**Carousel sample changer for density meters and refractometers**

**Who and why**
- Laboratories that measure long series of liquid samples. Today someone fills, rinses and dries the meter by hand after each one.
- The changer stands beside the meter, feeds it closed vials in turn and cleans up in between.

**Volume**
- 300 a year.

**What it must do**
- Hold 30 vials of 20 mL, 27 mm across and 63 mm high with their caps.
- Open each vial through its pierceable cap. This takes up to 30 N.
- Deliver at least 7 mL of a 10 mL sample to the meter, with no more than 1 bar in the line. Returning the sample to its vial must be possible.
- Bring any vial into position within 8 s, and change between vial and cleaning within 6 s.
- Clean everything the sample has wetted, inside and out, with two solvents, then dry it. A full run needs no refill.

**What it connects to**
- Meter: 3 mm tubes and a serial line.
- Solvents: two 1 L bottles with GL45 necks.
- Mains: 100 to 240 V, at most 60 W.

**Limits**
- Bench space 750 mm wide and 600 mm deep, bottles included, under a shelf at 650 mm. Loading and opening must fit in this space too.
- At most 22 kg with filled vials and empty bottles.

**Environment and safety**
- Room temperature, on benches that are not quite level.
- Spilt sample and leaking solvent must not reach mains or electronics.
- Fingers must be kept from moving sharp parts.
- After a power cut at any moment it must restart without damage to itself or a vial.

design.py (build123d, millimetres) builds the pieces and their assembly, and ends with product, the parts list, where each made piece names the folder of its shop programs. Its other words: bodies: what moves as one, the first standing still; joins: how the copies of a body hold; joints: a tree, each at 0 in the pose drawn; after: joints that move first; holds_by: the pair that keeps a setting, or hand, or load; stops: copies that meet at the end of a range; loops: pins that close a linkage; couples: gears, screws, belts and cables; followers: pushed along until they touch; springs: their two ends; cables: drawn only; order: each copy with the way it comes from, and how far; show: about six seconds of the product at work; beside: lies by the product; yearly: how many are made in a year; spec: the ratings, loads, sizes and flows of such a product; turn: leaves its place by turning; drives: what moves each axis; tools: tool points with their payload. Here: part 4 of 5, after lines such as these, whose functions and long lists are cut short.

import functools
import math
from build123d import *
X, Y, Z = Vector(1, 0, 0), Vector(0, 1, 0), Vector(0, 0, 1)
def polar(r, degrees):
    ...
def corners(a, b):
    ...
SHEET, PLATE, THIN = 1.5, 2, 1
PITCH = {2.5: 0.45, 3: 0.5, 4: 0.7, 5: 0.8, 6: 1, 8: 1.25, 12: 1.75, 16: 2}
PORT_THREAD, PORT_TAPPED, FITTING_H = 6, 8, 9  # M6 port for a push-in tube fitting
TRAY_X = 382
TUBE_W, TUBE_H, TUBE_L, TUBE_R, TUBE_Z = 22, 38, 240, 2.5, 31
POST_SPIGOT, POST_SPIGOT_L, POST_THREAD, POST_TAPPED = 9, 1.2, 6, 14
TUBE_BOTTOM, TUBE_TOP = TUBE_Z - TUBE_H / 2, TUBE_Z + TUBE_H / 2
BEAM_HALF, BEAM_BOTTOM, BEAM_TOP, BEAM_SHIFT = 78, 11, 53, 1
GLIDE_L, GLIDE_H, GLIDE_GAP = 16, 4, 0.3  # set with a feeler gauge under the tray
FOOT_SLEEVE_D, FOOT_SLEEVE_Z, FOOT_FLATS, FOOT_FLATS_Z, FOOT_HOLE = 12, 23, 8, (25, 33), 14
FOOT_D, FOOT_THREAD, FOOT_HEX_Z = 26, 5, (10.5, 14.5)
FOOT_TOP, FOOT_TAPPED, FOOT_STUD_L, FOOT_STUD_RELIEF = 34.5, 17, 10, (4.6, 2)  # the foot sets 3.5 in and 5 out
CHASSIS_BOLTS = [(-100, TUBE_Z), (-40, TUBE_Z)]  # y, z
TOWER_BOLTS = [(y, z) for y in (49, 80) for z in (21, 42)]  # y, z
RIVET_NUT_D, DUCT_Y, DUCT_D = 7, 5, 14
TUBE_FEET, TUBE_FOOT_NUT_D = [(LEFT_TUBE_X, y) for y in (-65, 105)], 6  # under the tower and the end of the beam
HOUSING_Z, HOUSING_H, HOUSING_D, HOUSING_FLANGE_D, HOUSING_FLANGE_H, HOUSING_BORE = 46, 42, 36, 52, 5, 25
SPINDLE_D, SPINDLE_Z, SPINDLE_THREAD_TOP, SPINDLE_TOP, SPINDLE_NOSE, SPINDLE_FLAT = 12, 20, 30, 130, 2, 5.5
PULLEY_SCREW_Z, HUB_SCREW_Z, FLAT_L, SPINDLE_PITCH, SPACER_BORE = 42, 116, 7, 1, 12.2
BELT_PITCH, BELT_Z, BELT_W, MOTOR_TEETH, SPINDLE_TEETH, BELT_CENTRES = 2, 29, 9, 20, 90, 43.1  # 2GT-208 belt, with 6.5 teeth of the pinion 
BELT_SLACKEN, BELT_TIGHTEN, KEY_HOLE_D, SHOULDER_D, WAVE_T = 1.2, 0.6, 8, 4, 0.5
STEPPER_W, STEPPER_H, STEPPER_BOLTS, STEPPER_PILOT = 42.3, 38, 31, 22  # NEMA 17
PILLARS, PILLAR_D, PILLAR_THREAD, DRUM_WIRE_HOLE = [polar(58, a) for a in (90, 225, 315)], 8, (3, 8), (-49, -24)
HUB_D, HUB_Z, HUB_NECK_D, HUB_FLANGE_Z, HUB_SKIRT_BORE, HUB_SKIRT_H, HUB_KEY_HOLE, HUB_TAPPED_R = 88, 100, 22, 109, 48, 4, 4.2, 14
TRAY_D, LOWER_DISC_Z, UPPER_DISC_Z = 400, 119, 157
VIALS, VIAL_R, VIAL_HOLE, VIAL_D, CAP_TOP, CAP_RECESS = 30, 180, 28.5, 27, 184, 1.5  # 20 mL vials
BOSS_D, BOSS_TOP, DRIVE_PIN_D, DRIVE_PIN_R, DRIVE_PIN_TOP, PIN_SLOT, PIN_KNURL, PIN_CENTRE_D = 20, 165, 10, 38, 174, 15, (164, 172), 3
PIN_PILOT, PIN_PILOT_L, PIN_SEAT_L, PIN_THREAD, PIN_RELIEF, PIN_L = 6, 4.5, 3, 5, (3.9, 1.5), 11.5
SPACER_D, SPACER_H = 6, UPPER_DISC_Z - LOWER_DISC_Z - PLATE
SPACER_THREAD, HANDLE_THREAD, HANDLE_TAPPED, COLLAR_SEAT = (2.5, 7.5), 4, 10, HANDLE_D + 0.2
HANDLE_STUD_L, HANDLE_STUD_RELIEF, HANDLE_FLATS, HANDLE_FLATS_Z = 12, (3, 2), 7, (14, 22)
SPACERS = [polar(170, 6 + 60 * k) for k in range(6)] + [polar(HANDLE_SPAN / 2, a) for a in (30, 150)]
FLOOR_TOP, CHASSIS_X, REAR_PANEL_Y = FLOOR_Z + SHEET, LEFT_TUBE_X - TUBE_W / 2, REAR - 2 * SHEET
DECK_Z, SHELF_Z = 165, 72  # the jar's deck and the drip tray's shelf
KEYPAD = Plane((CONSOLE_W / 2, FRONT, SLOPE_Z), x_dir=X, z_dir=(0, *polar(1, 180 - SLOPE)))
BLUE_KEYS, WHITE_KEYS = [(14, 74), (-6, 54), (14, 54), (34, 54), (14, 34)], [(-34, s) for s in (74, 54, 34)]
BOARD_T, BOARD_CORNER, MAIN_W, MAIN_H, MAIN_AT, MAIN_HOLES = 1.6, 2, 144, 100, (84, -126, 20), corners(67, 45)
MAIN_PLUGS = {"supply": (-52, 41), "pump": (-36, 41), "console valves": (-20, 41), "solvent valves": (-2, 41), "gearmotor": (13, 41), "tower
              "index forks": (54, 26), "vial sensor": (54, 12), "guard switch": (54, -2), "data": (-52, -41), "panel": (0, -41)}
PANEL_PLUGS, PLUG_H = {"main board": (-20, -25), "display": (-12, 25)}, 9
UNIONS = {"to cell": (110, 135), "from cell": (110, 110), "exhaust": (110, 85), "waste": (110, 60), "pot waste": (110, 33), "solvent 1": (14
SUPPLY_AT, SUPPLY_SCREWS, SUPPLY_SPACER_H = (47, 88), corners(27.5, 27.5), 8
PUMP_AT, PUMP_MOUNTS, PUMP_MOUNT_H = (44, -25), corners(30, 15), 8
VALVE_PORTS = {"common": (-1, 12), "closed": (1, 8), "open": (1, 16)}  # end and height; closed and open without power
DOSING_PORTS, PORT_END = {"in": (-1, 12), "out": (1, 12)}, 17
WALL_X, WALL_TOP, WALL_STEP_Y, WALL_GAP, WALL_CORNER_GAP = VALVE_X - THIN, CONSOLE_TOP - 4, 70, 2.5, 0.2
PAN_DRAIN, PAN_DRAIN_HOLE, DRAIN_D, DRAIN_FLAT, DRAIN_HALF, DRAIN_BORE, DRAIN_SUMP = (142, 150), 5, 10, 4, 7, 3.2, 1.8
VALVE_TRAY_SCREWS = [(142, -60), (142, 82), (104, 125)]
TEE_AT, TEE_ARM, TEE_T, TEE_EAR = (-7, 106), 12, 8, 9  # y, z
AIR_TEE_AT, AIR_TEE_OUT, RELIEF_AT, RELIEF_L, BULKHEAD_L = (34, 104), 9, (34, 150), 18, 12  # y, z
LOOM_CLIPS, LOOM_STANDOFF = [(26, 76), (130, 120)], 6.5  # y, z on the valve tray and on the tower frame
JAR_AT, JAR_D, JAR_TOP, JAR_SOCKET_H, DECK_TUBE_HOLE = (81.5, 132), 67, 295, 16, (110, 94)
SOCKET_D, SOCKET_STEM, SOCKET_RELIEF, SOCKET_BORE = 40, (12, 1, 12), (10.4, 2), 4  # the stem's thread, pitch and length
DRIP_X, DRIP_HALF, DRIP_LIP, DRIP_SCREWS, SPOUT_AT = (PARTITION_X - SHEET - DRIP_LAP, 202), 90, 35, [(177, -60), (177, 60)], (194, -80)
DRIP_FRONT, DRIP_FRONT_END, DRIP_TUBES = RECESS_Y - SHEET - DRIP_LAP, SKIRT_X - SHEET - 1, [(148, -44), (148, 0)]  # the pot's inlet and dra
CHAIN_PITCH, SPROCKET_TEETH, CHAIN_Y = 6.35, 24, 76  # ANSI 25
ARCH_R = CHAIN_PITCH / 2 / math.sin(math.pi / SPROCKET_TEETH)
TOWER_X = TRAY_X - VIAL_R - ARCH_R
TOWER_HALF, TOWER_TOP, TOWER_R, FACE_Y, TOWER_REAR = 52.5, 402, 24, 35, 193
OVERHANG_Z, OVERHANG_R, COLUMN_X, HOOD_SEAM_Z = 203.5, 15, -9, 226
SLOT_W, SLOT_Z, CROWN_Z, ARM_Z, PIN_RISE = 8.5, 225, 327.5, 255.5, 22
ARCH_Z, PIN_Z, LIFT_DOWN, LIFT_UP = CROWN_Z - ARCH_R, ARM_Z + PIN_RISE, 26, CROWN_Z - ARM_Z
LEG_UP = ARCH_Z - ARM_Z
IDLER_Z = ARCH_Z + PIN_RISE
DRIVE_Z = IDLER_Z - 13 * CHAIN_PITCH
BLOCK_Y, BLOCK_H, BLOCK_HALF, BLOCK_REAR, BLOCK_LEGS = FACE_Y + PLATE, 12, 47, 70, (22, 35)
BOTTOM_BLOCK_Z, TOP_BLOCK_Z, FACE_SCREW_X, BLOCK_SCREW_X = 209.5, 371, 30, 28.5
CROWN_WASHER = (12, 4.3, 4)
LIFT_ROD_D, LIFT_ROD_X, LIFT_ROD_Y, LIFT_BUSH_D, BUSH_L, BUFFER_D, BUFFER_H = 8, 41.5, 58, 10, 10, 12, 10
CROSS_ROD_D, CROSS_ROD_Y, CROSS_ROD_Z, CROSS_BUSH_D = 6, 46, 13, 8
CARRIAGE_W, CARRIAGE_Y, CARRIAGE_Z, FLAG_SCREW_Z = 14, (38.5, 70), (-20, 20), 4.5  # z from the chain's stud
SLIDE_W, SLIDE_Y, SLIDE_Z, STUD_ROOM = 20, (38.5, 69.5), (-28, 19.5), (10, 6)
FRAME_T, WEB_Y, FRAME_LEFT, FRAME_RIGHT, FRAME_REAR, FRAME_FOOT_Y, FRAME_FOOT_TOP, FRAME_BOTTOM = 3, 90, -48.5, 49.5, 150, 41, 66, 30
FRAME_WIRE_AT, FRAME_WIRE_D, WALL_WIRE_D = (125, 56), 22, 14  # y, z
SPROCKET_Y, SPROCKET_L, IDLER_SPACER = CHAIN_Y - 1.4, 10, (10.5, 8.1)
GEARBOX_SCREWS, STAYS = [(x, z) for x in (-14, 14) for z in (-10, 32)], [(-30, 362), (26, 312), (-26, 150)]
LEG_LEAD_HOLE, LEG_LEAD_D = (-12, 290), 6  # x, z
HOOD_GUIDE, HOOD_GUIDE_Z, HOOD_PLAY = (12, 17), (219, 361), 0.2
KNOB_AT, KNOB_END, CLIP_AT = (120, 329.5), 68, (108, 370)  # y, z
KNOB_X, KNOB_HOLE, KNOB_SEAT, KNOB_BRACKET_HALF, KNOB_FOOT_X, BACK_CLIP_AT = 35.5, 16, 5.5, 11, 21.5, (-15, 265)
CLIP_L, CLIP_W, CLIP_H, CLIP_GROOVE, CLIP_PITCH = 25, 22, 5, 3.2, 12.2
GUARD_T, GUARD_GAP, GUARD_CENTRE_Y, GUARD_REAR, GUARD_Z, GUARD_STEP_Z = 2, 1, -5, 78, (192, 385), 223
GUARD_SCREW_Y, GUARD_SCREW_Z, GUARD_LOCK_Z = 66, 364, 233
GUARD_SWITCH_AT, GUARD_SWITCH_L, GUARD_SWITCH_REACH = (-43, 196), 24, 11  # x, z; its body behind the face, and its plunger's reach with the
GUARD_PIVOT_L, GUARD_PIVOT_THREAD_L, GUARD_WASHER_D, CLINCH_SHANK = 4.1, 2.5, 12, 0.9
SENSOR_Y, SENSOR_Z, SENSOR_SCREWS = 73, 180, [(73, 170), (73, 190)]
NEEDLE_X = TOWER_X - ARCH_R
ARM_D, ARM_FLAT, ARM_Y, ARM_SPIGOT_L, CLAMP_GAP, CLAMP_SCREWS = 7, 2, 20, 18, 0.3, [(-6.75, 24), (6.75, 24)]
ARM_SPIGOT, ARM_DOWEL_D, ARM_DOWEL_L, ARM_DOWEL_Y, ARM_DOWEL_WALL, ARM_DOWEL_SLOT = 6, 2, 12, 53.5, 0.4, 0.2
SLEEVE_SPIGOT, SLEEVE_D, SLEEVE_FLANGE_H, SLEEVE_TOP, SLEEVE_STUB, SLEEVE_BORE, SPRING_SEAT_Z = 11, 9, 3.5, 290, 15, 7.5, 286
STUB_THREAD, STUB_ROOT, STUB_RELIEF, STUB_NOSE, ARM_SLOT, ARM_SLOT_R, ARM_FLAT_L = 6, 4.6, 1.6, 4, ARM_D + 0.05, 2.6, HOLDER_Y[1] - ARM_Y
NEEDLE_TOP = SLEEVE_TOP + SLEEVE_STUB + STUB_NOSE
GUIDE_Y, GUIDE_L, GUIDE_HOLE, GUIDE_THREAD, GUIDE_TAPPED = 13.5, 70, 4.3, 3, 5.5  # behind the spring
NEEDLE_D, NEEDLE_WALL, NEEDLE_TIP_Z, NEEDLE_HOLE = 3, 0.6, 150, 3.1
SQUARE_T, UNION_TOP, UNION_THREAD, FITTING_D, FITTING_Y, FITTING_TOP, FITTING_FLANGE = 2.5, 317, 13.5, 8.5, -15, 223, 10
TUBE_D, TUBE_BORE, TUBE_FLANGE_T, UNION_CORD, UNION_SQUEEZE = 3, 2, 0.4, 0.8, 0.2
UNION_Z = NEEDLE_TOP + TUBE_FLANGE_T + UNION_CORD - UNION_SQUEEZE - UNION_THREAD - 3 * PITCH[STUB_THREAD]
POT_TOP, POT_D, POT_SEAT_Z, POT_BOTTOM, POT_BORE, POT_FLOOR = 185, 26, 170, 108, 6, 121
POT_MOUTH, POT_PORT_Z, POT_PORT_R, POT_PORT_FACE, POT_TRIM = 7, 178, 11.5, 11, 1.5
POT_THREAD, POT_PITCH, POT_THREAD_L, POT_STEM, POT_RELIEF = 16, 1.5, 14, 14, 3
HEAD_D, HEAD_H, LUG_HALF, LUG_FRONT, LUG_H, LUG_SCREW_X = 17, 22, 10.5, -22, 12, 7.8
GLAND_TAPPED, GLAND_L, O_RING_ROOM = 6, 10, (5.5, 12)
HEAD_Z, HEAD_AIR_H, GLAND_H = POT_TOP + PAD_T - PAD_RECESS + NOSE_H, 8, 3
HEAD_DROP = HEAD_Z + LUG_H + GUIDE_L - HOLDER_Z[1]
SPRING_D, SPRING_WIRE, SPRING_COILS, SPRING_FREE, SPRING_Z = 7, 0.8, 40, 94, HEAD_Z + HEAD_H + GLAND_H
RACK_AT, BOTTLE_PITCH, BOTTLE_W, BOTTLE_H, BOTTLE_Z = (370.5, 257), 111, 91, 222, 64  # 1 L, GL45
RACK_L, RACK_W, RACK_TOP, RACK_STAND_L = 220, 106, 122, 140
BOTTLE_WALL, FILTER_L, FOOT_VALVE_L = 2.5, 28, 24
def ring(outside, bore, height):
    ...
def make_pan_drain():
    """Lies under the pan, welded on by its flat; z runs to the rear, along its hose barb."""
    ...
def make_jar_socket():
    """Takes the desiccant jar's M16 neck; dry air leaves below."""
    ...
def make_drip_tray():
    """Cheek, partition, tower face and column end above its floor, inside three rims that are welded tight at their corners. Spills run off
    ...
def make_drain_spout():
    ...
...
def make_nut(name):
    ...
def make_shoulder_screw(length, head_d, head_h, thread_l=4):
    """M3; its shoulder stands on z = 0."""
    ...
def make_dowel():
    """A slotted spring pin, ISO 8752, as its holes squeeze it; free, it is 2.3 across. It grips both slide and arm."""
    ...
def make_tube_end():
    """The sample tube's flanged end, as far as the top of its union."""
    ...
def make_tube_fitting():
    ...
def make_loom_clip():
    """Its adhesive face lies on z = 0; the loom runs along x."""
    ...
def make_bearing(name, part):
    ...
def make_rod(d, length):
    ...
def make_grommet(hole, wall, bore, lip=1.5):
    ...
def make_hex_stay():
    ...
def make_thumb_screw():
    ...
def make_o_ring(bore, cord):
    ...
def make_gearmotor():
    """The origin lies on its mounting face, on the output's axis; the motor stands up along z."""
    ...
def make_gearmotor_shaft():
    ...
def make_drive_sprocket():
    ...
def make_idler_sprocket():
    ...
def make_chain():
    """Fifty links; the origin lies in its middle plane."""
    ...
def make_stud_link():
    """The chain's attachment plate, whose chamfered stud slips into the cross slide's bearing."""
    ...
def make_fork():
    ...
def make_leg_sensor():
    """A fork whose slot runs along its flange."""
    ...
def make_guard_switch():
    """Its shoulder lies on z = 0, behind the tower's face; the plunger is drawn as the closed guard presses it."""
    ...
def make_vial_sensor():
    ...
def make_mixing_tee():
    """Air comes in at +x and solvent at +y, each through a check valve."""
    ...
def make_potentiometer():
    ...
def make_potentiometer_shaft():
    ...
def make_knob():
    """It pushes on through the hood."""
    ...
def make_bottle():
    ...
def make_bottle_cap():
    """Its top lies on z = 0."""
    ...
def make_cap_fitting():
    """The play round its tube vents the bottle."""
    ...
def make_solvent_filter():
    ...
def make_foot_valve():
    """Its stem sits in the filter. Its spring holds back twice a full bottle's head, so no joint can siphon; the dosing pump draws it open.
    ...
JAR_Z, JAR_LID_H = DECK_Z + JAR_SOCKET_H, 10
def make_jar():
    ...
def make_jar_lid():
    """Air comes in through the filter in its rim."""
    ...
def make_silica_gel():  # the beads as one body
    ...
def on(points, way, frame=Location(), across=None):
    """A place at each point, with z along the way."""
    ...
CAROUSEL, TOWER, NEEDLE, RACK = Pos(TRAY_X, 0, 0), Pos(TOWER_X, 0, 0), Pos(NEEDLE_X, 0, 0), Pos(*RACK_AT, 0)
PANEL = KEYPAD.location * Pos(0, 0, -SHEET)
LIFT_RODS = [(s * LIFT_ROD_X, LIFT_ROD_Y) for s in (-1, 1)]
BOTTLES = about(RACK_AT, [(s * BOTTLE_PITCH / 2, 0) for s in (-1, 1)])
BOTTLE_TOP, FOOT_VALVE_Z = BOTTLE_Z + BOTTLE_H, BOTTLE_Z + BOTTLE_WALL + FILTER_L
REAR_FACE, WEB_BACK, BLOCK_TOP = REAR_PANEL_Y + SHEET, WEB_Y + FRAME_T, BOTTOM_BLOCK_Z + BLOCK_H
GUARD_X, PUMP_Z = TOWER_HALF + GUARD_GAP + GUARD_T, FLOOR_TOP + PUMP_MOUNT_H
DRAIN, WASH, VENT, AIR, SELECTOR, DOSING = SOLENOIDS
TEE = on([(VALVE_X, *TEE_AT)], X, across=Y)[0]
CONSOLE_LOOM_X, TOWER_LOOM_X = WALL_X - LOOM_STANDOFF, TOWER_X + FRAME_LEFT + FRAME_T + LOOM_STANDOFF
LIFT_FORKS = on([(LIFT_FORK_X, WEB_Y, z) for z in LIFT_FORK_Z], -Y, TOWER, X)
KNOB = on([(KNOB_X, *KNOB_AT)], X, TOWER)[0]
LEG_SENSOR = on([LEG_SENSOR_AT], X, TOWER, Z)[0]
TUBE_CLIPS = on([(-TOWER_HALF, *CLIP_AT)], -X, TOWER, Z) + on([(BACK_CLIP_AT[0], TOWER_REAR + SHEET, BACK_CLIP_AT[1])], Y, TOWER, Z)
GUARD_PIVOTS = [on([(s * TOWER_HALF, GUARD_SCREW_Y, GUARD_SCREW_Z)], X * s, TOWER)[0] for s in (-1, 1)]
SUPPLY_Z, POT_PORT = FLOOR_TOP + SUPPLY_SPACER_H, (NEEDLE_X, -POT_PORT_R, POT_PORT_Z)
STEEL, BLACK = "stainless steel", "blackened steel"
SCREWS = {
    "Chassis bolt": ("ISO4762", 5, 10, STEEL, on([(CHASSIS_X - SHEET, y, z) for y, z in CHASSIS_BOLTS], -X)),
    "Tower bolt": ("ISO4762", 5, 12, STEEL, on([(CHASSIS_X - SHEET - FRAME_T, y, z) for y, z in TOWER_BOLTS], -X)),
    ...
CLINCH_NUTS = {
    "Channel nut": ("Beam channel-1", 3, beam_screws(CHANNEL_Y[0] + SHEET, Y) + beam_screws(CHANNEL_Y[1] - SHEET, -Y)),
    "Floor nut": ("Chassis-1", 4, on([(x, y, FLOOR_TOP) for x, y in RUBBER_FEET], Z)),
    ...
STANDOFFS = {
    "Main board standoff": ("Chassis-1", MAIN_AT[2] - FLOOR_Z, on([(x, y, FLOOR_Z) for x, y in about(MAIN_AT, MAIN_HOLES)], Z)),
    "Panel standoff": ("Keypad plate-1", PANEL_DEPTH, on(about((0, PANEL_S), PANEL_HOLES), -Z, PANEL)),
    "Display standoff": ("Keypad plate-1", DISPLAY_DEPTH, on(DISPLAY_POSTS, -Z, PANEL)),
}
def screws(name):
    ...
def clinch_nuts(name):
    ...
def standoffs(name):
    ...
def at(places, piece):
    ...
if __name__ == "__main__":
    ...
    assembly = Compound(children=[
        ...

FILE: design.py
        TEE * make_mixing_tee(),  # Mixing tee-1
        *at(on([(WALL_X, *LOOM_CLIPS[0])], -X, across=Y) + on([(FRAME_LEFT + FRAME_T, *LOOM_CLIPS[1])], X, TOWER, Z), make_loom_clip()),  # Loom clip
        *at(on([(*JAR_AT, DECK_Z - SOCKET_STEM[2])], -Z) + on([POT_PORT], -Y) + on([(NEEDLE_X, 0, POT_BOTTOM)], -Z), make_tube_fitting()),  # Tube fitting
        Pos(*JAR_AT, DECK_Z) * make_jar_socket(),  # Jar socket-1
        Pos(*JAR_AT, DECK_Z - SHEET - 6) * make_nut("ISO4035 M12x1"),  # Jar nut-1
        Pos(*JAR_AT, JAR_Z) * make_jar(),  # Jar-1
        Pos(*JAR_AT, JAR_Z) * make_silica_gel(),  # Silica gel-1
        Pos(*JAR_AT, JAR_TOP - JAR_LID_H) * make_jar_lid(),  # Jar lid-1
        Pos(*DECK_TUBE_HOLE, DECK_Z - SHEET) * make_grommet(14, SHEET, 11),  # Deck grommet-1
        Location() * make_drip_tray(),  # Drip tray-1
        Pos(*SPOUT_AT, SHELF_Z) * make_drain_spout(),  # Drain spout-1
        *at(on([(*PAN_DRAIN, FLOOR_TOP - DRAIN_FLAT)], Y, across=Z), make_pan_drain()),  # Pan drain
        *at(on([(x, y, SHELF_Z) for x, y in DRIP_TUBES], Z), make_grommet(6, THIN, TUBE_D)),  # Tray grommet
        TOWER * make_tower_frame(),  # Tower frame-1
        TOWER * make_tower_face(),  # Tower face-1
        TOWER * make_tongue(),  # Tongue-1
        TOWER * make_hood(),  # Hood-1
        TOWER * make_column_cover(),  # Column cover-1
        *at([TOWER * Pos(s * (TOWER_HALF - 1.5 * SHEET - HOOD_PLAY), BLOCK_Y, z) for z in HOOD_GUIDE_Z for s in (-1, 1)], make_hood_guide()),  # Hood guide
        TOWER * make_tower_back(),  # Tower back-1
        *at(on([(x, WEB_BACK, z) for x, z in STAYS], Y, TOWER), make_hex_stay()),  # Stay
        *at(on([(x, WEB_Y, z) for x, z in STAYS], -Y, TOWER), make_nut("ISO4032 M4")),  # Stay nut
        *at(on([(x, WEB_Y, DRIVE_Z + z) for x, z in GEARBOX_SCREWS], -Y, TOWER), ring(9, 4.3, 0.8)),  # Gearmotor washer
        *at(on([(x, FACE_Y, z) for x, z in FACE_SCREWS] + [(0, FACE_Y - CROWN_WASHER[2], TOP_BLOCK_Z + BLOCK_H / 2)], -Y, TOWER), ring(9, 4.3, 0.8)),  # Face washer
        *at(on([(0, FACE_Y, TOP_BLOCK_Z + BLOCK_H / 2)], -Y, TOWER), ring(*CROWN_WASHER)),  # Crown washer
        TOWER * Pos(0, 0, BOTTOM_BLOCK_Z) * make_bottom_block(),  # Bottom block-1
        TOWER * Pos(0, 0, TOP_BLOCK_Z) * make_top_block(),  # Top block-1
        *at(on([(x, y, BOTTOM_BLOCK_Z) for x, y in LIFT_RODS], Z, TOWER), make_rod(LIFT_ROD_D, TOP_BLOCK_Z + BLOCK_H - BOTTOM_BLOCK_Z)),  # Lift rod
        *at(on([(x, y, BLOCK_TOP) for x, y in LIFT_RODS], Z, TOWER), make_buffer()),  # Buffer
        TOWER * Pos(-LIFT_ROD_X, 0, PIN_Z) * make_left_carriage_block(),  # Left carriage block-1
        TOWER * Pos(LIFT_ROD_X, 0, PIN_Z) * make_carriage_block(),  # Carriage block-1
        *at(on([(x, y, PIN_Z + z) for x, y in LIFT_RODS for z in (CARRIAGE_Z[0], CARRIAGE_Z[1] - BUSH_L)], Z, TOWER), ring(LIFT_BUSH_D, LIFT_ROD_D + 0.05, BUSH_L)),  # Lift bush
        *at(on([(-LIFT_ROD_X - 6.5, CROSS_ROD_Y, PIN_Z + s * CROSS_ROD_Z) for s in (-1, 1)], X, TOWER), make_rod(CROSS_ROD_D, 2 * LIFT_ROD_X + 13)),  # Cross rod
        TOWER * Pos(LIFT_ROD_X, 0, PIN_Z) * make_lift_flag(),  # Lift flag-1
        *at(LIFT_FORKS, make_fork()),  # Lift fork
        TOWER * make_leg_bracket(),  # Leg bracket-1
        LEG_SENSOR * make_leg_sensor(),  # Leg sensor-1
        *at(on([(LEG_LEAD_HOLE[0], WEB_Y, LEG_LEAD_HOLE[1])], Y, TOWER), make_grommet(LEG_LEAD_D, FRAME_T, 3)),  # Lead grommet
        NEEDLE * Pos(0, 0, PIN_Z) * make_cross_slide(),  # Cross slide-1
        NEEDLE * Pos(0, 0, PIN_Z) * make_leg_flag(),  # Leg flag-1
        *at(on([(x, CROSS_ROD_Y, PIN_Z + s * CROSS_ROD_Z) for x in (-BUSH_L, 0) for s in (-1, 1)], X, NEEDLE), ring(CROSS_BUSH_D, CROSS_ROD_D + 0.05, BUSH_L)),  # Cross bush
        *at(on([(0, SLIDE_Y[1], PIN_Z)], -Y, NEEDLE), make_bearing(695, "outer")),  # Stud bearing outer
        *at(on([(0, SLIDE_Y[1], PIN_Z)], -Y, NEEDLE), make_bearing(695, "inner")),  # Stud bearing inner
        NEEDLE * Pos(0, CHAIN_Y, PIN_Z) * make_stud_link(),  # Stud link-1
        TOWER * Pos(0, CHAIN_Y, 0) * make_chain(),  # Chain-1
        TOWER * Pos(0, WEB_BACK, DRIVE_Z) * make_gearmotor(),  # Gearmotor-1
        TOWER * Pos(0, WEB_BACK, DRIVE_Z) * make_gearmotor_shaft(),  # Gearmotor shaft-1
        TOWER * Pos(0, SPROCKET_Y, DRIVE_Z) * make_drive_sprocket(),  # Drive sprocket-1
        TOWER * Pos(0, SPROCKET_Y, IDLER_Z) * make_idler_sprocket(),  # Idler sprocket-1
        *at(on([(0, SPROCKET_Y + y, IDLER_Z) for y in (0, 5)], Y, TOWER), make_bearing(688, "outer")),  # Idler bearing outer
        *at(on([(0, SPROCKET_Y + y, IDLER_Z) for y in (0, 5)], Y, TOWER), make_bearing(688, "inner")),  # Idler bearing inner
        *at(on([(0, SPROCKET_Y, IDLER_Z)], Y, TOWER), make_idler_axle()),  # Idler axle
        *at(on([(0, SPROCKET_Y + SPROCKET_L, IDLER_Z)], Y, TOWER), make_idler_spacer()),  # Idler spacer
        *at(on([(0, WEB_BACK, IDLER_Z)], Y, TOWER), make_nut("ISO4035 M6")),  # Idler nut
        TOWER * make_knob_bracket(),  # Knob bracket-1
        KNOB * make_potentiometer(),  # Potentiometer-1
        KNOB * make_potentiometer_shaft(),  # Potentiometer shaft-1
        KNOB * Pos(0, 0, PLATE) * make_nut("ISO4035 M7x0.75"),  # Potentiometer nut-1
        KNOB * Pos(0, 0, KNOB_SEAT) * make_knob(),  # Knob-1
        *at(on([(FRAME_LEFT, *FRAME_WIRE_AT)], X, TOWER), make_grommet(FRAME_WIRE_D, FRAME_T, 18)),  # Frame grommet
        *at(TUBE_CLIPS, make_tube_clip()),  # Tube clip
        TOWER * make_guard(),  # Guard-1
        TOWER * make_guard_finger(),  # Guard finger-1
        *at(on([(GUARD_SWITCH_AT[0], BLOCK_Y, GUARD_SWITCH_AT[1])], -Y, TOWER), make_guard_switch()),  # Guard switch
        *at(on([(GUARD_SWITCH_AT[0], FACE_Y, GUARD_SWITCH_AT[1])], -Y, TOWER), make_nut("ISO4035 M10x1")),  # Switch nut
        *at(on([(x, GUARD_SCREW_Y, GUARD_LOCK_Z) for x in (-TOWER_HALF - GUARD_GAP, TOWER_HALF)], X, TOWER, Z), make_guard_pad()),  # Guard pad
        *at(GUARD_PIVOTS, ring(GUARD_WASHER_D, SHOULDER_D + 0.3, GUARD_GAP)),  # Guard washer
        *at([pivot * Pos(0, 0, CLINCH_SHANK - SHEET) for pivot in GUARD_PIVOTS], make_shoulder_screw(GUARD_PIVOT_L, 6, 2, GUARD_PIVOT_THREAD_L)),  # Guard screw
        *at(on([(-GUARD_X, GUARD_SCREW_Y, GUARD_LOCK_Z)], -X, TOWER), make_thumb_screw()),  # Guard thumb screw
        TOWER * Pos(ARCH_R, 0, 0) * make_hold_down(),  # Hold-down-1
        TOWER * make_sensor_bracket(),  # Sensor bracket-1
        *at(on([(COLUMN_X + SHEET, SENSOR_Y, SENSOR_Z)], X, TOWER, Z), make_vial_sensor()),  # Vial sensor
        NEEDLE * make_pot_bracket(),  # Pot bracket-1
        NEEDLE * Pos(0, 0, POT_SEAT_Z) * make_rinse_pot(),  # Rinse pot-1
        NEEDLE * Pos(0, 0, POT_SEAT_Z - PLATE - 8) * make_nut("ISO4035 M16x1.5"),  # Pot nut-1

        *at(on([(0, ARM_Y, ARM_Z)], Y, NEEDLE, -Z), make_needle_arm()),  # Needle arm
        NEEDLE * Pos(0, ARM_DOWEL_Y, PIN_Z + SLIDE_Z[0]) * make_dowel(),  # Arm dowel-1
        NEEDLE * make_needle_holder(),  # Needle holder-1
        NEEDLE * Pos(0, 0, ARM_Z + ARM_D / 2) * make_arm_clamp(),  # Arm clamp-1
        NEEDLE * make_tube_strap(),  # Tube strap-1
        NEEDLE * make_needle_sleeve(),  # Needle sleeve-1
        NEEDLE * Pos(0, 0, NEEDLE_TIP_Z) * make_needle(),  # Needle-1
        NEEDLE * Pos(0, GUIDE_Y, HEAD_Z + LUG_H) * make_shoulder_screw(GUIDE_L, 6, 3),  # Guide screw-1
        NEEDLE * Pos(0, 0, SLEEVE_TOP) * Rot(0, 0, 45) * make_square_washer(),  # Square washer-1
        NEEDLE * Pos(0, 0, NEEDLE_TOP) * make_tube_end(),  # Tube end-1
        NEEDLE * Pos(0, 0, NEEDLE_TOP + TUBE_FLANGE_T + (UNION_CORD - UNION_SQUEEZE) / 2) * make_o_ring(TUBE_D, UNION_CORD),  # Union O-ring-1
        NEEDLE * Pos(0, 0, UNION_Z) * make_sample_union(),  # Sample union-1
        NEEDLE * Pos(0, 0, SPRING_Z) * make_head_spring(),  # Head spring-1
        NEEDLE * Pos(0, 0, HEAD_Z) * make_sealing_head(),  # Sealing head-1
        NEEDLE * Pos(0, 0, HEAD_Z + HEAD_H - GLAND_L - 1) * make_o_ring(NEEDLE_D, 1.5),  # Needle O-ring-1
        NEEDLE * Pos(0, 0, HEAD_Z + HEAD_H) * make_gland(),  # Gland-1
        NEEDLE * Pos(0, FITTING_Y, HEAD_Z + LUG_H) * make_air_fitting(),  # Air fitting-1
        NEEDLE * Pos(0, FITTING_Y, HEAD_Z + LUG_H) * make_fitting_plate(),  # Fitting plate-1
        NEEDLE * Pos(0, 0, POT_TOP) * make_seal_pad(),  # Seal pad-1
        RACK * make_rack_trough(),  # Rack trough-1
        RACK * Pos(0, 0, RACK_TOP) * make_rack_top(),  # Rack top-1
        RACK * make_rack_stand(),  # Rack stand-1
        *at([Pos(x, y, BOTTLE_Z) for x, y in BOTTLES], make_bottle()),  # Bottle
        *at([Pos(x, y, BOTTLE_TOP) for x, y in BOTTLES], make_bottle_cap()),  # Bottle cap
        *at([Pos(x, y, BOTTLE_TOP - 4) for x, y in BOTTLES], make_cap_fitting()),  # Cap fitting
        *at([Pos(x, y, BOTTLE_Z + BOTTLE_WALL) for x, y in BOTTLES], make_solvent_filter()),  # Solvent filter
        *at([Pos(x, y, FOOT_VALVE_Z) for x, y in BOTTLES], make_foot_valve()),  # Foot valve
        *screws("Chassis bolt"),  # Chassis bolt
        *screws("Tower bolt"),  # Tower bolt
        *screws("Foot screw"),  # Foot screw
        *screws("Tube foot screw"),  # Tube foot screw
        *screws("Beam screw"),  # Beam screw
        *screws("Post screw"),  # Post screw
        *screws("Housing screw"),  # Housing screw
        *screws("Stepper screw"),  # Stepper screw
        *screws("Index screw"),  # Index screw
        *screws("Bracket screw"),  # Bracket screw
        *screws("Index fork screw"),  # Index fork screw
        *screws("Pillar screw"),  # Pillar screw
        *screws("Drum screw"),  # Drum screw
        *screws("Pulley set screw"),  # Pulley set screw
        *screws("Pinion set screw"),  # Pinion set screw
        *screws("Hub set screw"),  # Hub set screw
        *screws("Upper disc screw"),  # Upper disc screw
        *screws("Lower disc screw"),  # Lower disc screw
        *screws("Side screw"),  # Side screw
        *screws("Rear screw"),  # Rear screw
        *screws("Lid screw"),  # Lid screw
        *screws("Inlet screw"),  # Inlet screw
        *screws("Supply screw"),  # Supply screw
        *screws("Main board screw"),  # Main board screw
        *screws("Panel board screw"),  # Panel board screw
        *screws("Display screw"),  # Display screw
        *screws("Pump screw"),  # Pump screw
        *screws("Valve tray screw"),  # Valve tray screw
        *screws("Console valve screw"),  # Console valve screw
        *screws("Tee screw"),  # Tee screw
        *screws("Drip tray screw"),  # Drip tray screw
        *screws("Face screw"),  # Face screw
        *screws("Crown screw"),  # Crown screw
        *screws("Tongue screw"),  # Tongue screw
        *screws("Block screw"),  # Block screw
        *screws("Lift rod set screw"),  # Lift rod set screw
        *screws("Cross rod set screw"),  # Cross rod set screw
        *screws("Flag screw"),  # Flag screw
        *screws("Lift fork screw"),  # Lift fork screw
        *screws("Leg flag screw"),  # Leg flag screw
        *screws("Leg sensor screw"),  # Leg sensor screw
        *screws("Leg bracket screw"),  # Leg bracket screw
        *screws("Knob bracket screw"),  # Knob bracket screw
        *screws("Gearmotor screw"),  # Gearmotor screw
        *screws("Sprocket set screw"),  # Sprocket set screw
        *screws("Tower back screw"),  # Tower back screw
        *screws("Clip screw"),  # Clip screw
        *screws("Sensor screw"),  # Sensor screw
        *screws("Pot bracket screw"),  # Pot bracket screw
        *screws("Clamp screw"),  # Clamp screw
        *screws("Strap screw"),  # Strap screw
        *screws("Sleeve set screw"),  # Sleeve set screw
        *screws("Fitting screw"),  # Fitting screw
        *screws("Gland screw"),  # Gland screw
        *screws("Air plug"),  # Air plug
        *clinch_nuts("Channel nut"),  # Channel nut
        *clinch_nuts("Floor nut"),  # Floor nut
        *clinch_nuts("Chassis nut"),  # Chassis nut
        *clinch_nuts("Skirt nut"),  # Skirt nut
        *clinch_nuts("Rear panel nut"),  # Rear panel nut
        *clinch_nuts("Deck nut"),  # Deck nut
        *clinch_nuts("Valve tray nut"),  # Valve tray nut
        *clinch_nuts("Face nut"),  # Face nut
        *clinch_nuts("Hood nut"),  # Hood nut
        *clinch_nuts("Back nut"),  # Back nut
        *clinch_nuts("Column nut"),  # Column nut
        *standoffs("Main board standoff"),  # Main board standoff
        *standoffs("Panel standoff"),  # Panel standoff
        *standoffs("Display standoff"),  # Display standoff
    ])


# ================================================================ product
FASTENERS = {name: row[-1] for table in (SCREWS, CLINCH_NUTS, STANDOFFS) for name, row in table.items()}


def each(name, count=None):
    return [f"{name}-{k + 1}" for k in range(count or len(FASTENERS[name]))]


def made(name, material, finish, **more):
    return {name: {"folder": name.lower().replace(" ", "_").replace("-", "_"), "material": material, "finish": finish, **more}}


def bought(name, sold_as, material, finish=None, **more):
    return {name: {"bought": sold_as, "material": material, "finish": finish or material, **more}}


def thread(male, d, start, end, pitch=None):
    return {"male": male, "d": d, "pitch": pitch or PITCH[d], "from": list(start), "to": list(end)}


def put(names, way=None, travel=40, **more):
    return {"put": [names] if isinstance(names, str) else names, **({"from": list(way), "travel": travel} if way else {}), **more}


def fit(*names, travel=None):
    """Steps that put these fasteners in, each along its own axis."""
    steps = []
    for name in names:
        ways = {}
        for copy, place in zip(each(name), FASTENERS[name]):
            ways.setdefault(tuple(round(v, 4) for v in place.z_axis.direction), []).append(copy)
        steps += [put(copies, way, travel or (SCREWS[name][2] + 3 if name in SCREWS else 5)) for way, copies in ways.items()]
    return steps


def group(name, steps, way=None, travel=40, **more):
    return [{"group": name, "steps": steps}, put("@" + name, way, travel, **more)]


def cable(d, finish, *points):
    """A run through points, each on the frame unless a body is named before it."""
    bodies, spots = zip(*[(p[0], Vector(p[1])) if isinstance(p[0], str) else ("frame", Vector(p)) for p in points])
    legs = [(b - a).normalized() for a, b in zip(spots, spots[1:])]
    ways = [legs[0], *[(a + b).normalized() for a, b in zip(legs, legs[1:])], legs[-1]]
    return {"d": d, "finish": finish, "through": [[body, [round(v, 2) for v in spot], [round(v, 3) for v in way]] for body, spot, way in zip(bodies, spots, ways)]}


def plug(name, pin=0):
    """Where a lead leaves its plug on the main board."""
    x, y = MAIN_AT[0] + MAIN_PLUGS[name][0] + pin, MAIN_AT[1] + MAIN_PLUGS[name][1]
    return (x, y, MAIN_AT[2] + BOARD_T + PLUG_H), (x, y, MAIN_AT[2] + 22)


def to_tower(strand):
    """One of six strands of the loom that keeps to the dry side of the wall, passes its grommet and the frame's, and rises in the column."""
    a, b = polar(3.2, 60 * strand)
    (y, z), ((low_y, low_z), (high_y, high_z)) = FRAME_WIRE_AT, LOOM_CLIPS
    return ((CONSOLE_LOOM_X + a, -74, 64 + b), *[(CONSOLE_LOOM_X + a, low_y + step, low_z + b) for step in (-70, -12, 12)], (74 + a, 100, z + 4 + b), *[(x, y - a, z + b) for x in (88, 99, 116, 131)],
            *[(TOWER_LOOM_X - b, high_y - a, high_z + step) for step in (-40, -12, 12)], (144 - b, 140 - a, 190))


def to_coil(k, unit, pin):
    """One of six leads, one above the other, that enter the wet bay beside the pan and end on the coils."""
    (x, y, z), high, start = (unit * Pos(0, 0, 62 if unit is DOSING else 48)).position, 68 - 3 * k, plug(*pin)
    end = {4: [(158, 2, high), (158, 14, high + 1), (153, 34, 64), (149, 52, 65), (150, 68, 59), (x, y, z + 4)], 5: [(158, 2, high), (157, 14, high - 0.5), (152, 29, high - 2), (x - 6, y - 11, z)]}
    return *start, (start[1][0] + 12, -95, high), (122, -96, high), (146, -93, high), (158, -78, high), *[(158, -60, high)] * (k > 0), *end.get(k, [(157, y - 16, high), (150, y - 3, z + 7), (x, y, z + 4)])


def to_drum(strand):
    """One of three strands that pass the left tube, cross the beam and rise into the drum."""
    a, b = polar(2, 120 * strand)
    x, y = TRAY_X + DRUM_WIRE_HOLE[0], DRUM_WIRE_HOLE[1]
    return (158 - a, -74, 46 + b), (158 - a, -60, 45 + b), (157 - a, -26, 43 + b), (154 - a, DUCT_Y - 8, 35 + b), (163, DUCT_Y + a, TUBE_Z + b), (168, DUCT_Y + a, TUBE_Z + b), (192, DUCT_Y + a, TUBE_Z + b), (x - 30, y + a, 24 + b), (x - b, y + a, 44), (x - b, y + a, 54), (x - b, y + a, 60)


def on_panel(u, s, depth):
    return tuple((PANEL * Pos(u, s, -depth)).position)


def port(unit, name):
    """A port of a valve or of the dosing pump, and a point straight out from it."""
    end, z = {**VALVE_PORTS, **DOSING_PORTS}[name]
    return [tuple((unit * Pos(end * (PORT_END + out), 0, z)).position) for out in (0, 6)]


def tee(way):
    return [tuple((TEE * Pos(way * (TEE_ARM + out) + Z * TEE_T / 2)).position) for out in (0, 6)]


def air_tee(way):
    return [(WALL_X - AIR_TEE_OUT, AIR_TEE_AT[0] + way * (TEE_ARM + out), AIR_TEE_AT[1]) for out in (0, 6)]


def through_tray(k):
    """A tube on its way down through the drip tray's grommet."""
    return [(*DRIP_TUBES[k], SHELF_Z + step) for step in (6, 2, -3)]


def union(name):
    x, z = UNIONS[name]
    return [(x, REAR_FACE - inward, z) for inward in (26, 12)]


def down_the_back(side, name):
    """A solvent tube through the clip on the tower's back, to the outer end of its union."""
    x, y, z = TOWER_X + BACK_CLIP_AT[0] + side * CLIP_PITCH / 2, TOWER_REAR + SHEET + CLIP_GROOVE / 2, BACK_CLIP_AT[1]
    union_x, union_z = UNIONS[name]
    return *[(x, y, z + step) for step in (24, 12, -12, -24)], (x - 4, y + 16 + 3 * side, 160), (union_x + 6 + 4 * side, REAR_FACE + 36 + 4 * side, union_z + 26), *[(union_x, REAR_FACE + out, union_z) for out in (17, 10)]


LIGHT, DARK, SATIN, WHITE, BLUE, WIRE, TUBE = "#d3d4d6 paint", "#2a2a2a paint", "aluminium", "white plastic", "#1c2c8c plastic", "black rubber", "white plastic"
DC01, S235, S304, S303, S316, S420, AL6061, AL5052 = "steel DC01", "mild steel S235", "stainless steel 304", "stainless steel 303", "stainless steel 316", "stainless steel 420", "aluminium 6061-T6", "aluminium 5052-H32"
STEPPER, GEARMOTOR = "stepper motor NEMA 17, 1.8 deg, 1.3 A, 0.4 N m", "DC motor 24 V 12 W with self-locking worm gearbox 150:1, 20 rpm"
CHAIN, POTENTIOMETER = "roller chain ANSI 25, 50 links, with one stud link", "potentiometer 10k, 6 mm shaft"
VIAL, JAR = "glass vial 20 mL with pierceable cap and sample", "desiccant jar 350 mL with lid and silica gel"
FORK, EYE = "potted solvent-resistant optical fork sensor 5 V, 5 mm slot", "potted solvent-resistant reflective photo sensor 5 V"
CARRIAGE_BLOCKS = ["Left carriage block-1", "Carriage block-1"]
KEY_SWITCHES, KEY_CAPS = each("Key switch", len(BLUE_KEYS + WHITE_KEYS)), each("Blue key", len(BLUE_KEYS)) + each("White key", len(WHITE_KEYS))
CLIP_X, CLIP_Y, OUT = TOWER_X - TOWER_HALF - CLIP_GROOVE / 2, [CLIP_AT[0] + s * CLIP_PITCH / 2 for s in (-1, 1)], KEYPAD.z_dir
KNOB_LEAD_X, POT_INLET, POT_OUTLET = TOWER_X + KNOB_X - 2.5, (NEEDLE_X, -POT_PORT_R - FITTING_H, POT_PORT_Z), (NEEDLE_X, 0, POT_BOTTOM - FITTING_H)

product = {
    "name": "Carousel sample changer",
    "yearly": 300,
    "pieces": {
        **made("Left tube", S235, DARK), **made("Right tube", S235, DARK), **made("Beam channel", DC01, DARK), **made("Beam cover", DC01, DARK),
        **made("Foot post", S303, STEEL), **made("Thrust post", S303, STEEL),
        **made("Foot sleeve", S303, STEEL, threads=[thread(True, POST_THREAD, *[(0, 0, TUBE_TOP - SHEET - FOOT_SLEEVE_Z + z) for z in (FOOT_STUD_RELIEF[1], FOOT_STUD_L)])]),
        **made("Bearing housing", AL6061, SATIN), **made("Bearing spacer", S303, STEEL), **made("Spindle", S303, STEEL, threads=[thread(True, SPINDLE_D, (0, 0, SPINDLE_Z), (0, 0, SPINDLE_THREAD_TOP), SPINDLE_PITCH)]), **made("Index disc", S304, STEEL), **made("Fork bracket", S304, STEEL),
        **made("Drum pillar", AL6061, SATIN), **made("Drum", DC01, DARK), **made("Tray boss", AL6061, SATIN),
        **made("Hub", AL6061, "#bcbec1 anodised aluminium", threads=[thread(False, PIN_THREAD, (DRIVE_PIN_R, 0, LOWER_DISC_Z - PIN_SEAT_L), (DRIVE_PIN_R, 0, HUB_FLANGE_Z))]),
        **made("Drive pin", S303, STEEL, threads=[thread(True, PIN_THREAD, (0, 0, -PIN_PILOT_L - PIN_RELIEF[1]), (0, 0, -PIN_L))]),
        **made("Lower disc", AL5052, "#bcbec1 anodised aluminium"), **made("Upper disc", AL5052, "#bcbec1 anodised aluminium"), **made("Tray spacer", AL6061, SATIN),
        **made("Handle spacer", S303, STEEL, threads=[thread(True, HANDLE_THREAD, *[(0, 0, SPACER_H + z) for z in (HANDLE_STUD_RELIEF[1], HANDLE_STUD_L)])]),
        **made("Handle", S304, STEEL), **made("Handle collar", S303, STEEL),
        **made("Chassis", DC01, DARK), **made("Front skirt", DC01, DARK), **made("Rear panel", DC01, DARK),
        **made("Slope cover", DC01, LIGHT), **made("Side panel", DC01, LIGHT), **made("Cheek", DC01, LIGHT), **made("Partition", DC01, LIGHT), **made("Rear deck", DC01, LIGHT),
        **made("Lid ledge", DC01, LIGHT), **made("Lid", DC01, LIGHT), **made("Keypad plate", DC01, LIGHT), **made("Overlay", "PET", "#d8d9dc plastic"), **made("Front foil", "PET", "clear", flexible=True),
        **made("Main board", "FR4", "green plastic"), **made("Panel board", "FR4", "green plastic"), **made("Valve tray", S304, STEEL),
        **made("Jar socket", "acetal (POM)", WHITE, threads=[thread(True, 12, (0, 0, -12), (0, 0, -2), 1)]), **made("Drip tray", S304, STEEL), **made("Drain spout", S304, STEEL), **made("Pan drain", S304, STEEL),
        **made("Tower frame", S235, "blackened steel"), **made("Tower face", DC01, LIGHT), **made("Tongue", DC01, LIGHT), **made("Hood", DC01, LIGHT), **made("Column cover", DC01, LIGHT), **made("Hood guide", DC01, LIGHT), **made("Tower back", DC01, LIGHT),
        **made("Bottom block", AL6061, SATIN), **made("Top block", AL6061, SATIN), **made("Carriage block", AL6061, SATIN), **made("Left carriage block", AL6061, SATIN), **made("Cross slide", AL6061, SATIN),
        **made("Lift flag", S304, STEEL), **made("Leg flag", S304, STEEL),
        **made("Idler axle", S303, STEEL), **made("Idler spacer", S303, STEEL), **made("Leg bracket", S304, STEEL), **made("Knob bracket", S304, STEEL),
        **made("Guard", "acrylic", "clear"), **made("Guard finger", "acrylic", "clear"), **made("Guard pad", "rubber EPDM", "black rubber"), **made("Tube clip", "acetal (POM)", WHITE),
        **made("Hold-down", S304, STEEL), **made("Sensor bracket", S304, STEEL), **made("Pot bracket", S304, STEEL), **made("Rinse pot", "PTFE", WHITE, threads=[thread(True, POT_THREAD, (0, 0, -POT_RELIEF), (0, 0, -POT_THREAD_L), POT_PITCH)]),
        **made("Needle arm", S303, STEEL), **made("Needle holder", S303, STEEL), **made("Arm clamp", S304, STEEL), **made("Tube strap", S304, STEEL),
        **made("Needle sleeve", S316, STEEL, threads=[thread(True, STUB_THREAD, (0, 0, SLEEVE_TOP + STUB_RELIEF), (0, 0, SLEEVE_TOP + SLEEVE_STUB))]), **made("Needle", S316, STEEL),
        **made("Square washer", S304, STEEL), **made("Sample union", "PTFE", WHITE, threads=[thread(False, 6, (0, 0, 0), (0, 0, UNION_THREAD))]),
        **made("Head spring", S304, STEEL), **made("Sealing head", S316, STEEL),
        **made("Gland", S316, STEEL), **made("Air fitting", "PTFE", WHITE), **made("Fitting plate", S304, STEEL), **made("Seal pad", "silicone", "white rubber"),
        **made("Rack trough", DC01, DARK), **made("Rack top", DC01, DARK), **made("Rack stand", DC01, DARK),
        **bought("Rivet nut", "blind rivet nut M5, flush head", "steel", "zinc steel", threads=[thread(False, 5, (0, 0, 0), (0, 0, 12))]),  # without head and bulge
        **bought("Foot rivet nut", "blind rivet nut M4, flush head", "steel", "zinc steel", threads=[thread(False, 4, (0, 0, 0), (0, 0, 11))]),  # without head and bulge
        **bought("Pan nut", "sealed self-clinching nut M3, hardened, for stainless sheet", S420, STEEL, threads=[thread(False, 3, (0, 0, -CLINCH_SHANK), (0, 0, 5))]),
        **bought("Glide", "nylon hexagon screw M6 x 16", "PA6", WHITE, threads=[thread(True, 6, (0, 0, 0), (0, 0, -GLIDE_L))]),
        **bought("Guide screw", "shoulder screw 4 x 70, M3", STEEL, threads=[thread(True, GUIDE_THREAD, (0, 0, 0), (0, 0, -4))]),
        **bought("Stepper guide screw", "shoulder screw 4 x 2.5, M3", STEEL, threads=[thread(True, GUIDE_THREAD, (0, 0, 0), (0, 0, -4))]),
        **bought("Beam shoulder screw", "shoulder screw 4 x 4, M3", STEEL, threads=[thread(True, GUIDE_THREAD, (0, 0, 0), (0, 0, -4))]),
        **bought("Guard screw", "low-head shoulder screw, shoulder 4, M3", STEEL, threads=[thread(True, GUIDE_THREAD, (0, 0, 0), (0, 0, -GUARD_PIVOT_THREAD_L))]),
        "Wave washer": {"bought": "DIN137 M4", "finish": STEEL}, **bought("Arm dowel", f"slotted spring pin {ARM_DOWEL_D} x {ARM_DOWEL_L}, ISO 8752", "spring steel", BLACK), **bought("Supply spacer", "spacer 3.2 x 8 x 8", "brass", "chrome"),
        "Earth stud": {"bought": "STUD M4x8"}, **bought("Earth washer", "serrated lock washer M4", "steel", "zinc steel"), **{name: {"bought": "ISO4032 M4"} for name in ("Earth nut", "Stay nut")},
        "Glide nut": {"bought": "ISO4035 M6", "finish": STEEL}, "Gearmotor washer": {"bought": "ISO7089 M4"}, **bought("Loom clip", "self-adhesive cable clip 10", "PA6", WHITE),
        **bought("Blind grommet", "blind rubber grommet 9.5", "rubber", "#d3d4d6 rubber"), **bought("Duct bush", "snap bushing 14 x 25", "PA6", "black plastic"),
        **bought("Levelling foot", "levelling foot M5 x 20, pad 26", STEEL, threads=[thread(True, FOOT_THREAD, (0, 0, FOOT_HEX_Z[1]), (0, 0, FOOT_TOP))]),
        **bought("Rubber foot", "screw-on rubber foot 19 x 10", "rubber", "black rubber"), **bought("Tube foot", "screw-on rubber foot 19 x 12", "rubber", "black rubber"),
        "Foot locknut": {"bought": "ISO4032 M5", "finish": STEEL}, "Idler nut": {"bought": "ISO4035 M6"}, "Union nut": {"bought": "ISO4035 M10x1"}, "Switch nut": {"bought": "ISO4035 M10x1"}, "Pot nut": {"bought": "ISO4035 M16x1.5", "finish": STEEL},
        **{name: {"bought": "ISO4035 M12x1"} for name in ("Spindle nut", "Socket nut", "Jar nut")},
        **{f"{name} bearing {part}": {"bought": f"BEARING {size}"} for name, size in (("Spindle", 6001), ("Idler", 688), ("Stud", 695)) for part in ("inner", "outer")},
        **bought("Spindle pulley", "timing pulley 2GT, 90 teeth, bore 12", "aluminium", threads=[thread(False, 4, (-6, 0, PULLEY_SCREW_Z), (-13, 0, PULLEY_SCREW_Z))]),
        **bought("Motor pulley", "timing pulley 2GT, 20 teeth, bore 5", "aluminium", threads=[thread(False, 3, (2.5, 0, BELT_Z + BELT_W + 5), (8, 0, BELT_Z + BELT_W + 5))]),
        **bought("Belt", "timing belt 2GT-208, 9 wide", "rubber", "black rubber"),
        **bought("Stepper", STEPPER, "steel", "black paint", grams=260, threads=[thread(False, 3, (x, y, 0), (x, y, 5.5)) for x, y in corners(STEPPER_BOLTS / 2, STEPPER_BOLTS / 2)]), **bought("Stepper shaft", STEPPER, "steel"),
        **bought("Gearmotor", GEARMOTOR, "steel", "zinc steel", grams=390, threads=[thread(False, 4, (x, 0, z), (x, 8, z)) for x, z in GEARBOX_SCREWS]), **bought("Gearmotor shaft", GEARMOTOR, "steel"),
        **bought("Drive sprocket", "sprocket ANSI 25, 24 teeth, bore 8", "steel", BLACK, threads=[thread(False, 4, (0, SPROCKET_L - 1.5, 4), (0, SPROCKET_L - 1.5, 10))]),
        **bought("Idler sprocket", "sprocket ANSI 25, 24 teeth, bore 16", "steel", BLACK), **bought("Chain", CHAIN, "steel", BLACK), **bought("Stud link", CHAIN, "steel", BLACK),
        **bought("Lift rod", "hardened and ground stainless shaft 8 h6", STEEL), **bought("Cross rod", "hardened and ground stainless shaft 6 h6", STEEL),
        **bought("Lift bush", "polymer plain bush 8 x 10 x 10", "acetal (POM)", "#b8a860 plastic"), **bought("Cross bush", "polymer plain bush 6 x 8 x 10", "acetal (POM)", "#b8a860 plastic"),
        **bought("Buffer", "rubber buffer 12 x 8 x 10", "rubber", "black rubber"),
        **bought("Index fork", FORK, "PA6", "black plastic"), **bought("Lift fork", FORK, "PA6", "black plastic"), **bought("Vial sensor", EYE, "PA6", "#b4b5b8 plastic"),
        **bought("Leg sensor", "potted solvent-resistant optical fork sensor 5 V, T shape, 5 mm slot", "PA6", "black plastic"),
        **bought("Guard switch", "sealed plunger switch 24 V 3 A, bush M10x1, opens within 1.5 mm when released", "PA6", "black plastic", threads=[thread(True, 10, (0, 0, 0), (0, 0, 8.5), 1)]),
        **bought("Drum grommet", "rubber grommet 10", "rubber", "black rubber"), **bought("Deck grommet", "rubber grommet 14", "rubber", "black rubber"),
        **bought("Wall grommet", "rubber grommet 14 for 1 mm sheet", "rubber", "black rubber"), **bought("Tray grommet", "FKM grommet 6 for 1 mm sheet", "rubber FKM", "black rubber"), **bought("Frame grommet", "rubber grommet 22", "rubber", "black rubber"),
        **bought("Lead grommet", "rubber grommet 6 for 3 mm plate", "rubber", "black rubber"),
        **bought("Display", "LCD module 20 x 2, 5 V, yellow-green", "glass", "#a39a08 plastic", grams=60),
        **bought("Key switch", "tactile switch 12 x 12 x 15", "PA6", "black plastic"), **bought("Blue key", "square key cap 12.5, blue", "ABS", "#14286e plastic"), **bought("White key", "square key cap 12.5, white", "ABS", "#e6e6e8 plastic"),
        **bought("Supply", "enclosed power supply 100-240 V to 24 V 75 W", "aluminium", grams=300, threads=[thread(False, 3, (x, y, 0), (x, y, 5)) for x, y in SUPPLY_SCREWS]),
        **bought("Mains inlet", "IEC C14 inlet 250 V with filter, T2A fuse and two-pole switch", "PA6", "black plastic", grams=70), **bought("Earth lug", "ring terminal M4", "brass"),
        **bought("Data socket", "round panel socket M12, 8 pins", "brass", "chrome", threads=[thread(True, 12, (0, 0, 0), (0, 0, -12), 1)]),
        **bought("Tube union", "PTFE bulkhead union M10 for 3 mm tube", "PTFE", WHITE, threads=[thread(True, 10, (0, 0, 0), (0, 0, -12), 1)]),
        **bought("Relief valve", "bulkhead relief valve 1 bar, blowing off to the air", "brass", threads=[thread(True, 10, (0, 0, 0), (0, 0, -RELIEF_L), 1)]),
        **bought("Air tee", "push-in bulkhead tee M10 for 3 mm tube", "PP", WHITE, threads=[thread(True, 10, (0, 0, 0), (0, 0, -BULKHEAD_L), 1)]),
        **bought("Pump mount", "rubber mount 8 x 8, M3", "rubber", "black rubber", threads=[thread(True, 3, (0, 0, 0), (0, 0, -5)), thread(False, 3, (0, 0, PUMP_MOUNT_H), (0, 0, 3))]),
        **bought("Air pump", "diaphragm air pump 24 V 6 W", "PA6-GF30", "black plastic", grams=200), **bought("Valve", "3/2 solenoid valve 24 V 2.5 W, 2 bar, PTFE wetted", "PTFE", "#3a3a3c plastic", grams=90),
        **bought("Dosing pump", "solenoid dosing pump 24 V 6 W, 80 uL a stroke at 5 Hz, 1 bar, PTFE wetted", "PTFE", "#3a3a3c plastic", grams=130),
        **bought("Mixing tee", "PTFE tee with two inlet check valves, for 3 mm tube", "PTFE", WHITE),
        **bought("Tube fitting", "PTFE push-in fitting M6 with face seal, for 3 mm tube", "PTFE", WHITE, threads=[thread(True, PORT_THREAD, (0, 0, 0), (0, 0, -6))]),
        **bought("Jar", JAR, "PP", "frosted clear", threads=[thread(True, 16, (0, 0, 0), (0, 0, -7), 1.5)]), **bought("Jar lid", JAR, "PP", "#14245e plastic"), **bought("Silica gel", JAR, "glass", "#d9d6de plastic", grams=190),
        **bought("Stay", "hexagon spacer M4 x 100, male-female", "steel", "zinc steel", threads=[thread(True, 4, (0, 0, 0), (0, 0, -8)), thread(False, 4, (0, 0, 100), (0, 0, 90))]),
        "Face washer": {"bought": "ISO7089 M4", "finish": STEEL}, **bought("Crown washer", "spacer washer 4.3 x 12 x 4", "steel", BLACK), **bought("Guard washer", "rubber washer 4.3 x 12 x 1", "rubber EPDM", "white rubber"),
        **bought("Guard thumb screw", "thumb screw M3 x 6 with a long head", STEEL, threads=[thread(True, 3, (0, 0, 0), (0, 0, -6))]),
        **bought("Potentiometer", POTENTIOMETER, "steel", "zinc steel", grams=9, threads=[thread(True, 7, (0, 0, 0), (0, 0, 5), 0.75)]), **bought("Potentiometer shaft", POTENTIOMETER, "aluminium"),
        **bought("Potentiometer nut", "panel nut M7 x 0.75", "steel", "zinc steel", threads=[thread(False, 7, (0, 0, 0), (0, 0, 2), 0.75)]), **bought("Knob", "fluted push-on knob 14.5 x 27", "ABS", "black plastic"),
        "Needle O-ring": {"bought": "ORING 3x1.5", "material": "rubber FKM"}, "Union O-ring": {"bought": f"ORING {TUBE_D}x{UNION_CORD}", "material": "rubber FKM"},
        **bought("Tube end", "PTFE tube 3 x 2 with a flanged end", "PTFE", WHITE),
        **bought("Vial", VIAL, "glass", "clear"), **bought("Vial cap", VIAL, "PP", WHITE), **bought("Sample", VIAL, "PP", "#0884c0 plastic", prop=True),
        **bought("Bottle", "amber square bottle 1 L, GL45", "glass", "#542006 plastic", threads=[thread(True, 45, (0, 0, 190), (0, 0, BOTTLE_H - 7), 4)]),
        **bought("Bottle cap", "screw cap GL45 with an M6 port", "PP", BLUE, threads=[thread(False, 45, (0, 0, -7), (0, 0, -31), 4), thread(False, 6, (0, 0, -4), (0, 0, -11))]),
        **bought("Cap fitting", "PTFE tube fitting M6", "PTFE", WHITE, threads=[thread(True, 6, (0, 0, 0), (0, 0, -8))]), **bought("Solvent filter", "porous solvent filter 12 x 22", "HDPE", WHITE),
        **bought("Foot valve", "spring-loaded anti-siphon check valve, opens at 0.04 bar, for 3 mm tube", "PTFE", WHITE),
        **{name: {"bought": f"{standard} M{d}x{length}", "finish": finish} for name, (standard, d, length, finish, places) in SCREWS.items()},
        **{name: {"bought": f"CLINCH M{d}"} for name, (sheet, d, places) in CLINCH_NUTS.items() if sheet != "Valve tray-1"},
        **bought("Valve tray nut", "CLINCH M3", S420, STEEL),  # the hardened type, for stainless sheet
        **{name: {"bought": f"STANDOFF M3x{length:g}"} for name, (sheet, length, places) in STANDOFFS.items()},
    },

    "bodies": {
        "frame": ["Left tube-1"],
        "carousel": ["Spindle-1", *each("Spindle bearing inner", 2), "Bearing spacer-1", "Spindle pulley-1", "Pulley set screw-1", "Spindle nut-1", "Index disc-1", *each("Index screw"), "Hub-1", "Hub set screw-1", "Drive pin-1", "Tray boss-1",
                     "Lower disc-1", "Upper disc-1", *each("Tray spacer", len(SPACERS)), *each("Upper disc screw"), *each("Lower disc screw"), *each("Handle spacer", 2), *each("Handle collar", 2), "Handle-1",
                     *each("Vial", VIALS), *each("Vial cap", VIALS), *each("Sample", VIALS)],
        "stepper rotor": ["Stepper shaft-1", "Motor pulley-1", "Pinion set screw-1"],
        "carriage": [*CARRIAGE_BLOCKS, *each("Lift bush", 4), *each("Cross rod", 2), *each("Cross rod set screw"), "Lift flag-1", *each("Flag screw")],
        "needle": ["Cross slide-1", "Leg flag-1", *each("Leg flag screw"), *each("Cross bush", 4), "Stud bearing outer-1", "Needle arm-1", "Arm dowel-1", "Needle holder-1", "Arm clamp-1", *each("Clamp screw"), "Tube strap-1", "Strap screw-1",
                   "Sleeve set screw-1", "Needle sleeve-1", "Needle-1", "Square washer-1", "Tube end-1", "Union O-ring-1", "Sample union-1", "Head spring-1"],
        "head": ["Sealing head-1", "Needle O-ring-1", "Gland-1", *each("Gland screw"), "Air fitting-1", "Fitting plate-1", *each("Fitting screw"), "Air plug-1", "Seal pad-1", "Guide screw-1"],
        "sprocket": ["Gearmotor shaft-1", "Drive sprocket-1", "Sprocket set screw-1"],
        "idler": ["Idler sprocket-1", *each("Idler bearing outer", 2)],
        "stud": ["Stud link-1", "Stud bearing inner-1"],
        "knob": ["Potentiometer shaft-1", "Knob-1"],
    },
    "joins": [
        # TIG stitch welds; the ledge, the keypad plate, the hold-down and the rack's stand are spot welded
        *[[f"{a}-1", f"{b}-1", "weld"] for a, b in (("Left tube", "Beam channel"), ("Right tube", "Beam channel"), ("Front skirt", "Chassis"), ("Rear panel", "Chassis"), ("Side panel", "Slope cover"), ("Cheek", "Slope cover"),
                                                     ("Partition", "Cheek"), ("Rear deck", "Side panel"), ("Rear deck", "Partition"), ("Lid ledge", "Slope cover"), ("Keypad plate", "Slope cover"), ("Hood", "Tower back"),
                                                     ("Column cover", "Tower face"), ("Hold-down", "Sensor bracket"), ("Drain spout", "Drip tray"), ("Rack top", "Rack trough"), ("Rack stand", "Rack trough"))],
        *[[copy, "Tower face-1", "weld"] for copy in each("Hood guide", 4)], ["Pan drain-1", "Valve tray-1", "weld"],
        *[[copy, sheet, "press"] for copy, sheet in zip(each("Earth stud", 3), ("Chassis-1", "Chassis-1", "Rear deck-1"))], ["Loom clip-1", "Valve tray-1", "glue"], ["Loom clip-2", "Tower frame-1", "glue"],
        *[[copy, row[0], "press"] for table in (CLINCH_NUTS, STANDOFFS) for name, row in table.items() for copy in each(name)],
        *[[copy, "Left tube-1", "crimp"] for copy in each("Rivet nut", len(CHASSIS_BOLTS + TOWER_BOLTS)) + each("Foot rivet nut", len(TUBE_FEET))],
        ["Duct bush-1", "Left tube-1", "press"],  # it snaps in
        *[[copy, "Valve tray-1", "press"] for copy in each("Pan nut", len(VALVE_TRAY_SCREWS))],
        # Bought bushes, key caps and the knob are drawn at their nominal sizes, without the oversize or splines that they grip by
        *[[copy, "Bearing housing-1", "press"] for copy in each("Spindle bearing outer", 2)], *[[copy, "Idler sprocket-1", "press"] for copy in each("Idler bearing outer", 2)],
        ["Lower disc-1", "Hub-1", "rests"], *[[copy, "Lower disc-1", "rests"] for copy in each("Vial", VIALS)],
        *[[copy, CARRIAGE_BLOCKS[k // 2], "press"] for k, copy in enumerate(each("Lift bush", 4))], *[[copy, "Cross slide-1", "press"] for copy in each("Cross bush", 4)],
        ["Stud bearing outer-1", "Cross slide-1", "press"], ["Arm dowel-1", "Cross slide-1", "press"],
        ["Needle-1", "Needle sleeve-1", "weld"],  # laser welded round the nose, then lapped flat
        ["Square washer-1", "Needle sleeve-1", "weld"],  # laser tacked; a spanner holds it while the union is tightened
        ["Seal pad-1", "Sealing head-1", "press"], ["Overlay-1", "Keypad plate-1", "glue"], ["Front foil-1", "Overlay-1", "glue"], ["Knob-1", "Potentiometer shaft-1", "press"],
        *[[copy, "Hood-1", "glue"] for copy in each("Guard pad", 2)], ["Guard finger-1", "Guard-1", "glue"], *[[copy, "Panel board-1", "solder"] for copy in KEY_SWITCHES], *[[cap, switch, "press"] for cap, switch in zip(KEY_CAPS, KEY_SWITCHES)],
        *[[f"Buffer-{k}", f"Lift rod-{k}", "press"] for k in (1, 2)], *[[f"Bottle-{k}", "Rack trough-1", "rests"] for k in (1, 2)], *[[f"Solvent filter-{k}", f"Bottle-{k}", "rests"] for k in (1, 2)],
        *[[f"Foot valve-{k}", f"Solvent filter-{k}", "press"] for k in (1, 2)],
    ],
    "joints": [
        {"name": "carousel", "type": "hinge", "on": "frame", "moves": "carousel", "at": [TRAY_X, 0, HOUSING_Z + HOUSING_H / 2], "axis": [0, 0, 1]},
        {"name": "stepper rotor", "type": "hinge", "on": "frame", "moves": "stepper rotor", "at": [TRAY_X, -BELT_CENTRES, BEAM_TOP], "axis": [0, 0, 1]},
        {"name": "lift", "type": "slide", "on": "frame", "moves": "carriage", "at": [TOWER_X, LIFT_ROD_Y, PIN_Z], "axis": [0, 0, 1], "range": [-LIFT_DOWN, LIFT_UP]},
        {"name": "cross", "type": "slide", "on": "carriage", "moves": "needle", "at": [NEEDLE_X, CROSS_ROD_Y, PIN_Z], "axis": [1, 0, 0], "range": [0, 2 * ARCH_R]},
        # The chain's stud slides along a leg and turns round the idler; its pin carries the lift and the crossing with it.
        {"name": "chain", "type": "turn-slide", "on": "frame", "moves": "stud", "at": [TOWER_X, CHAIN_Y, PIN_Z], "axis": [0, 0, 1], "about": [0, 1, 0],
         "range": {"slide": [-LIFT_DOWN, LEG_UP], "turn": [0, 180]}, "after": {"chain.slide": LEG_UP}},
        {"name": "seal", "type": "slide", "on": "needle", "moves": "head", "at": [NEEDLE_X, 0, HEAD_Z + HEAD_H], "axis": [0, 0, 1], "range": [-HEAD_DROP, LIFT_DOWN]},
        {"name": "sprocket", "type": "hinge", "on": "frame", "moves": "sprocket", "at": [TOWER_X, CHAIN_Y, DRIVE_Z], "axis": [0, 1, 0]},
        {"name": "idler", "type": "hinge", "on": "frame", "moves": "idler", "at": [TOWER_X, CHAIN_Y, IDLER_Z], "axis": [0, 1, 0]},
        {"name": "speed knob", "type": "hinge", "on": "frame", "moves": "knob", "at": [TOWER_X + TOWER_HALF, *KNOB_AT], "axis": [1, 0, 0], "range": [-135, 135], "holds_by": ["Potentiometer-1", "Potentiometer shaft-1"]},
    ],
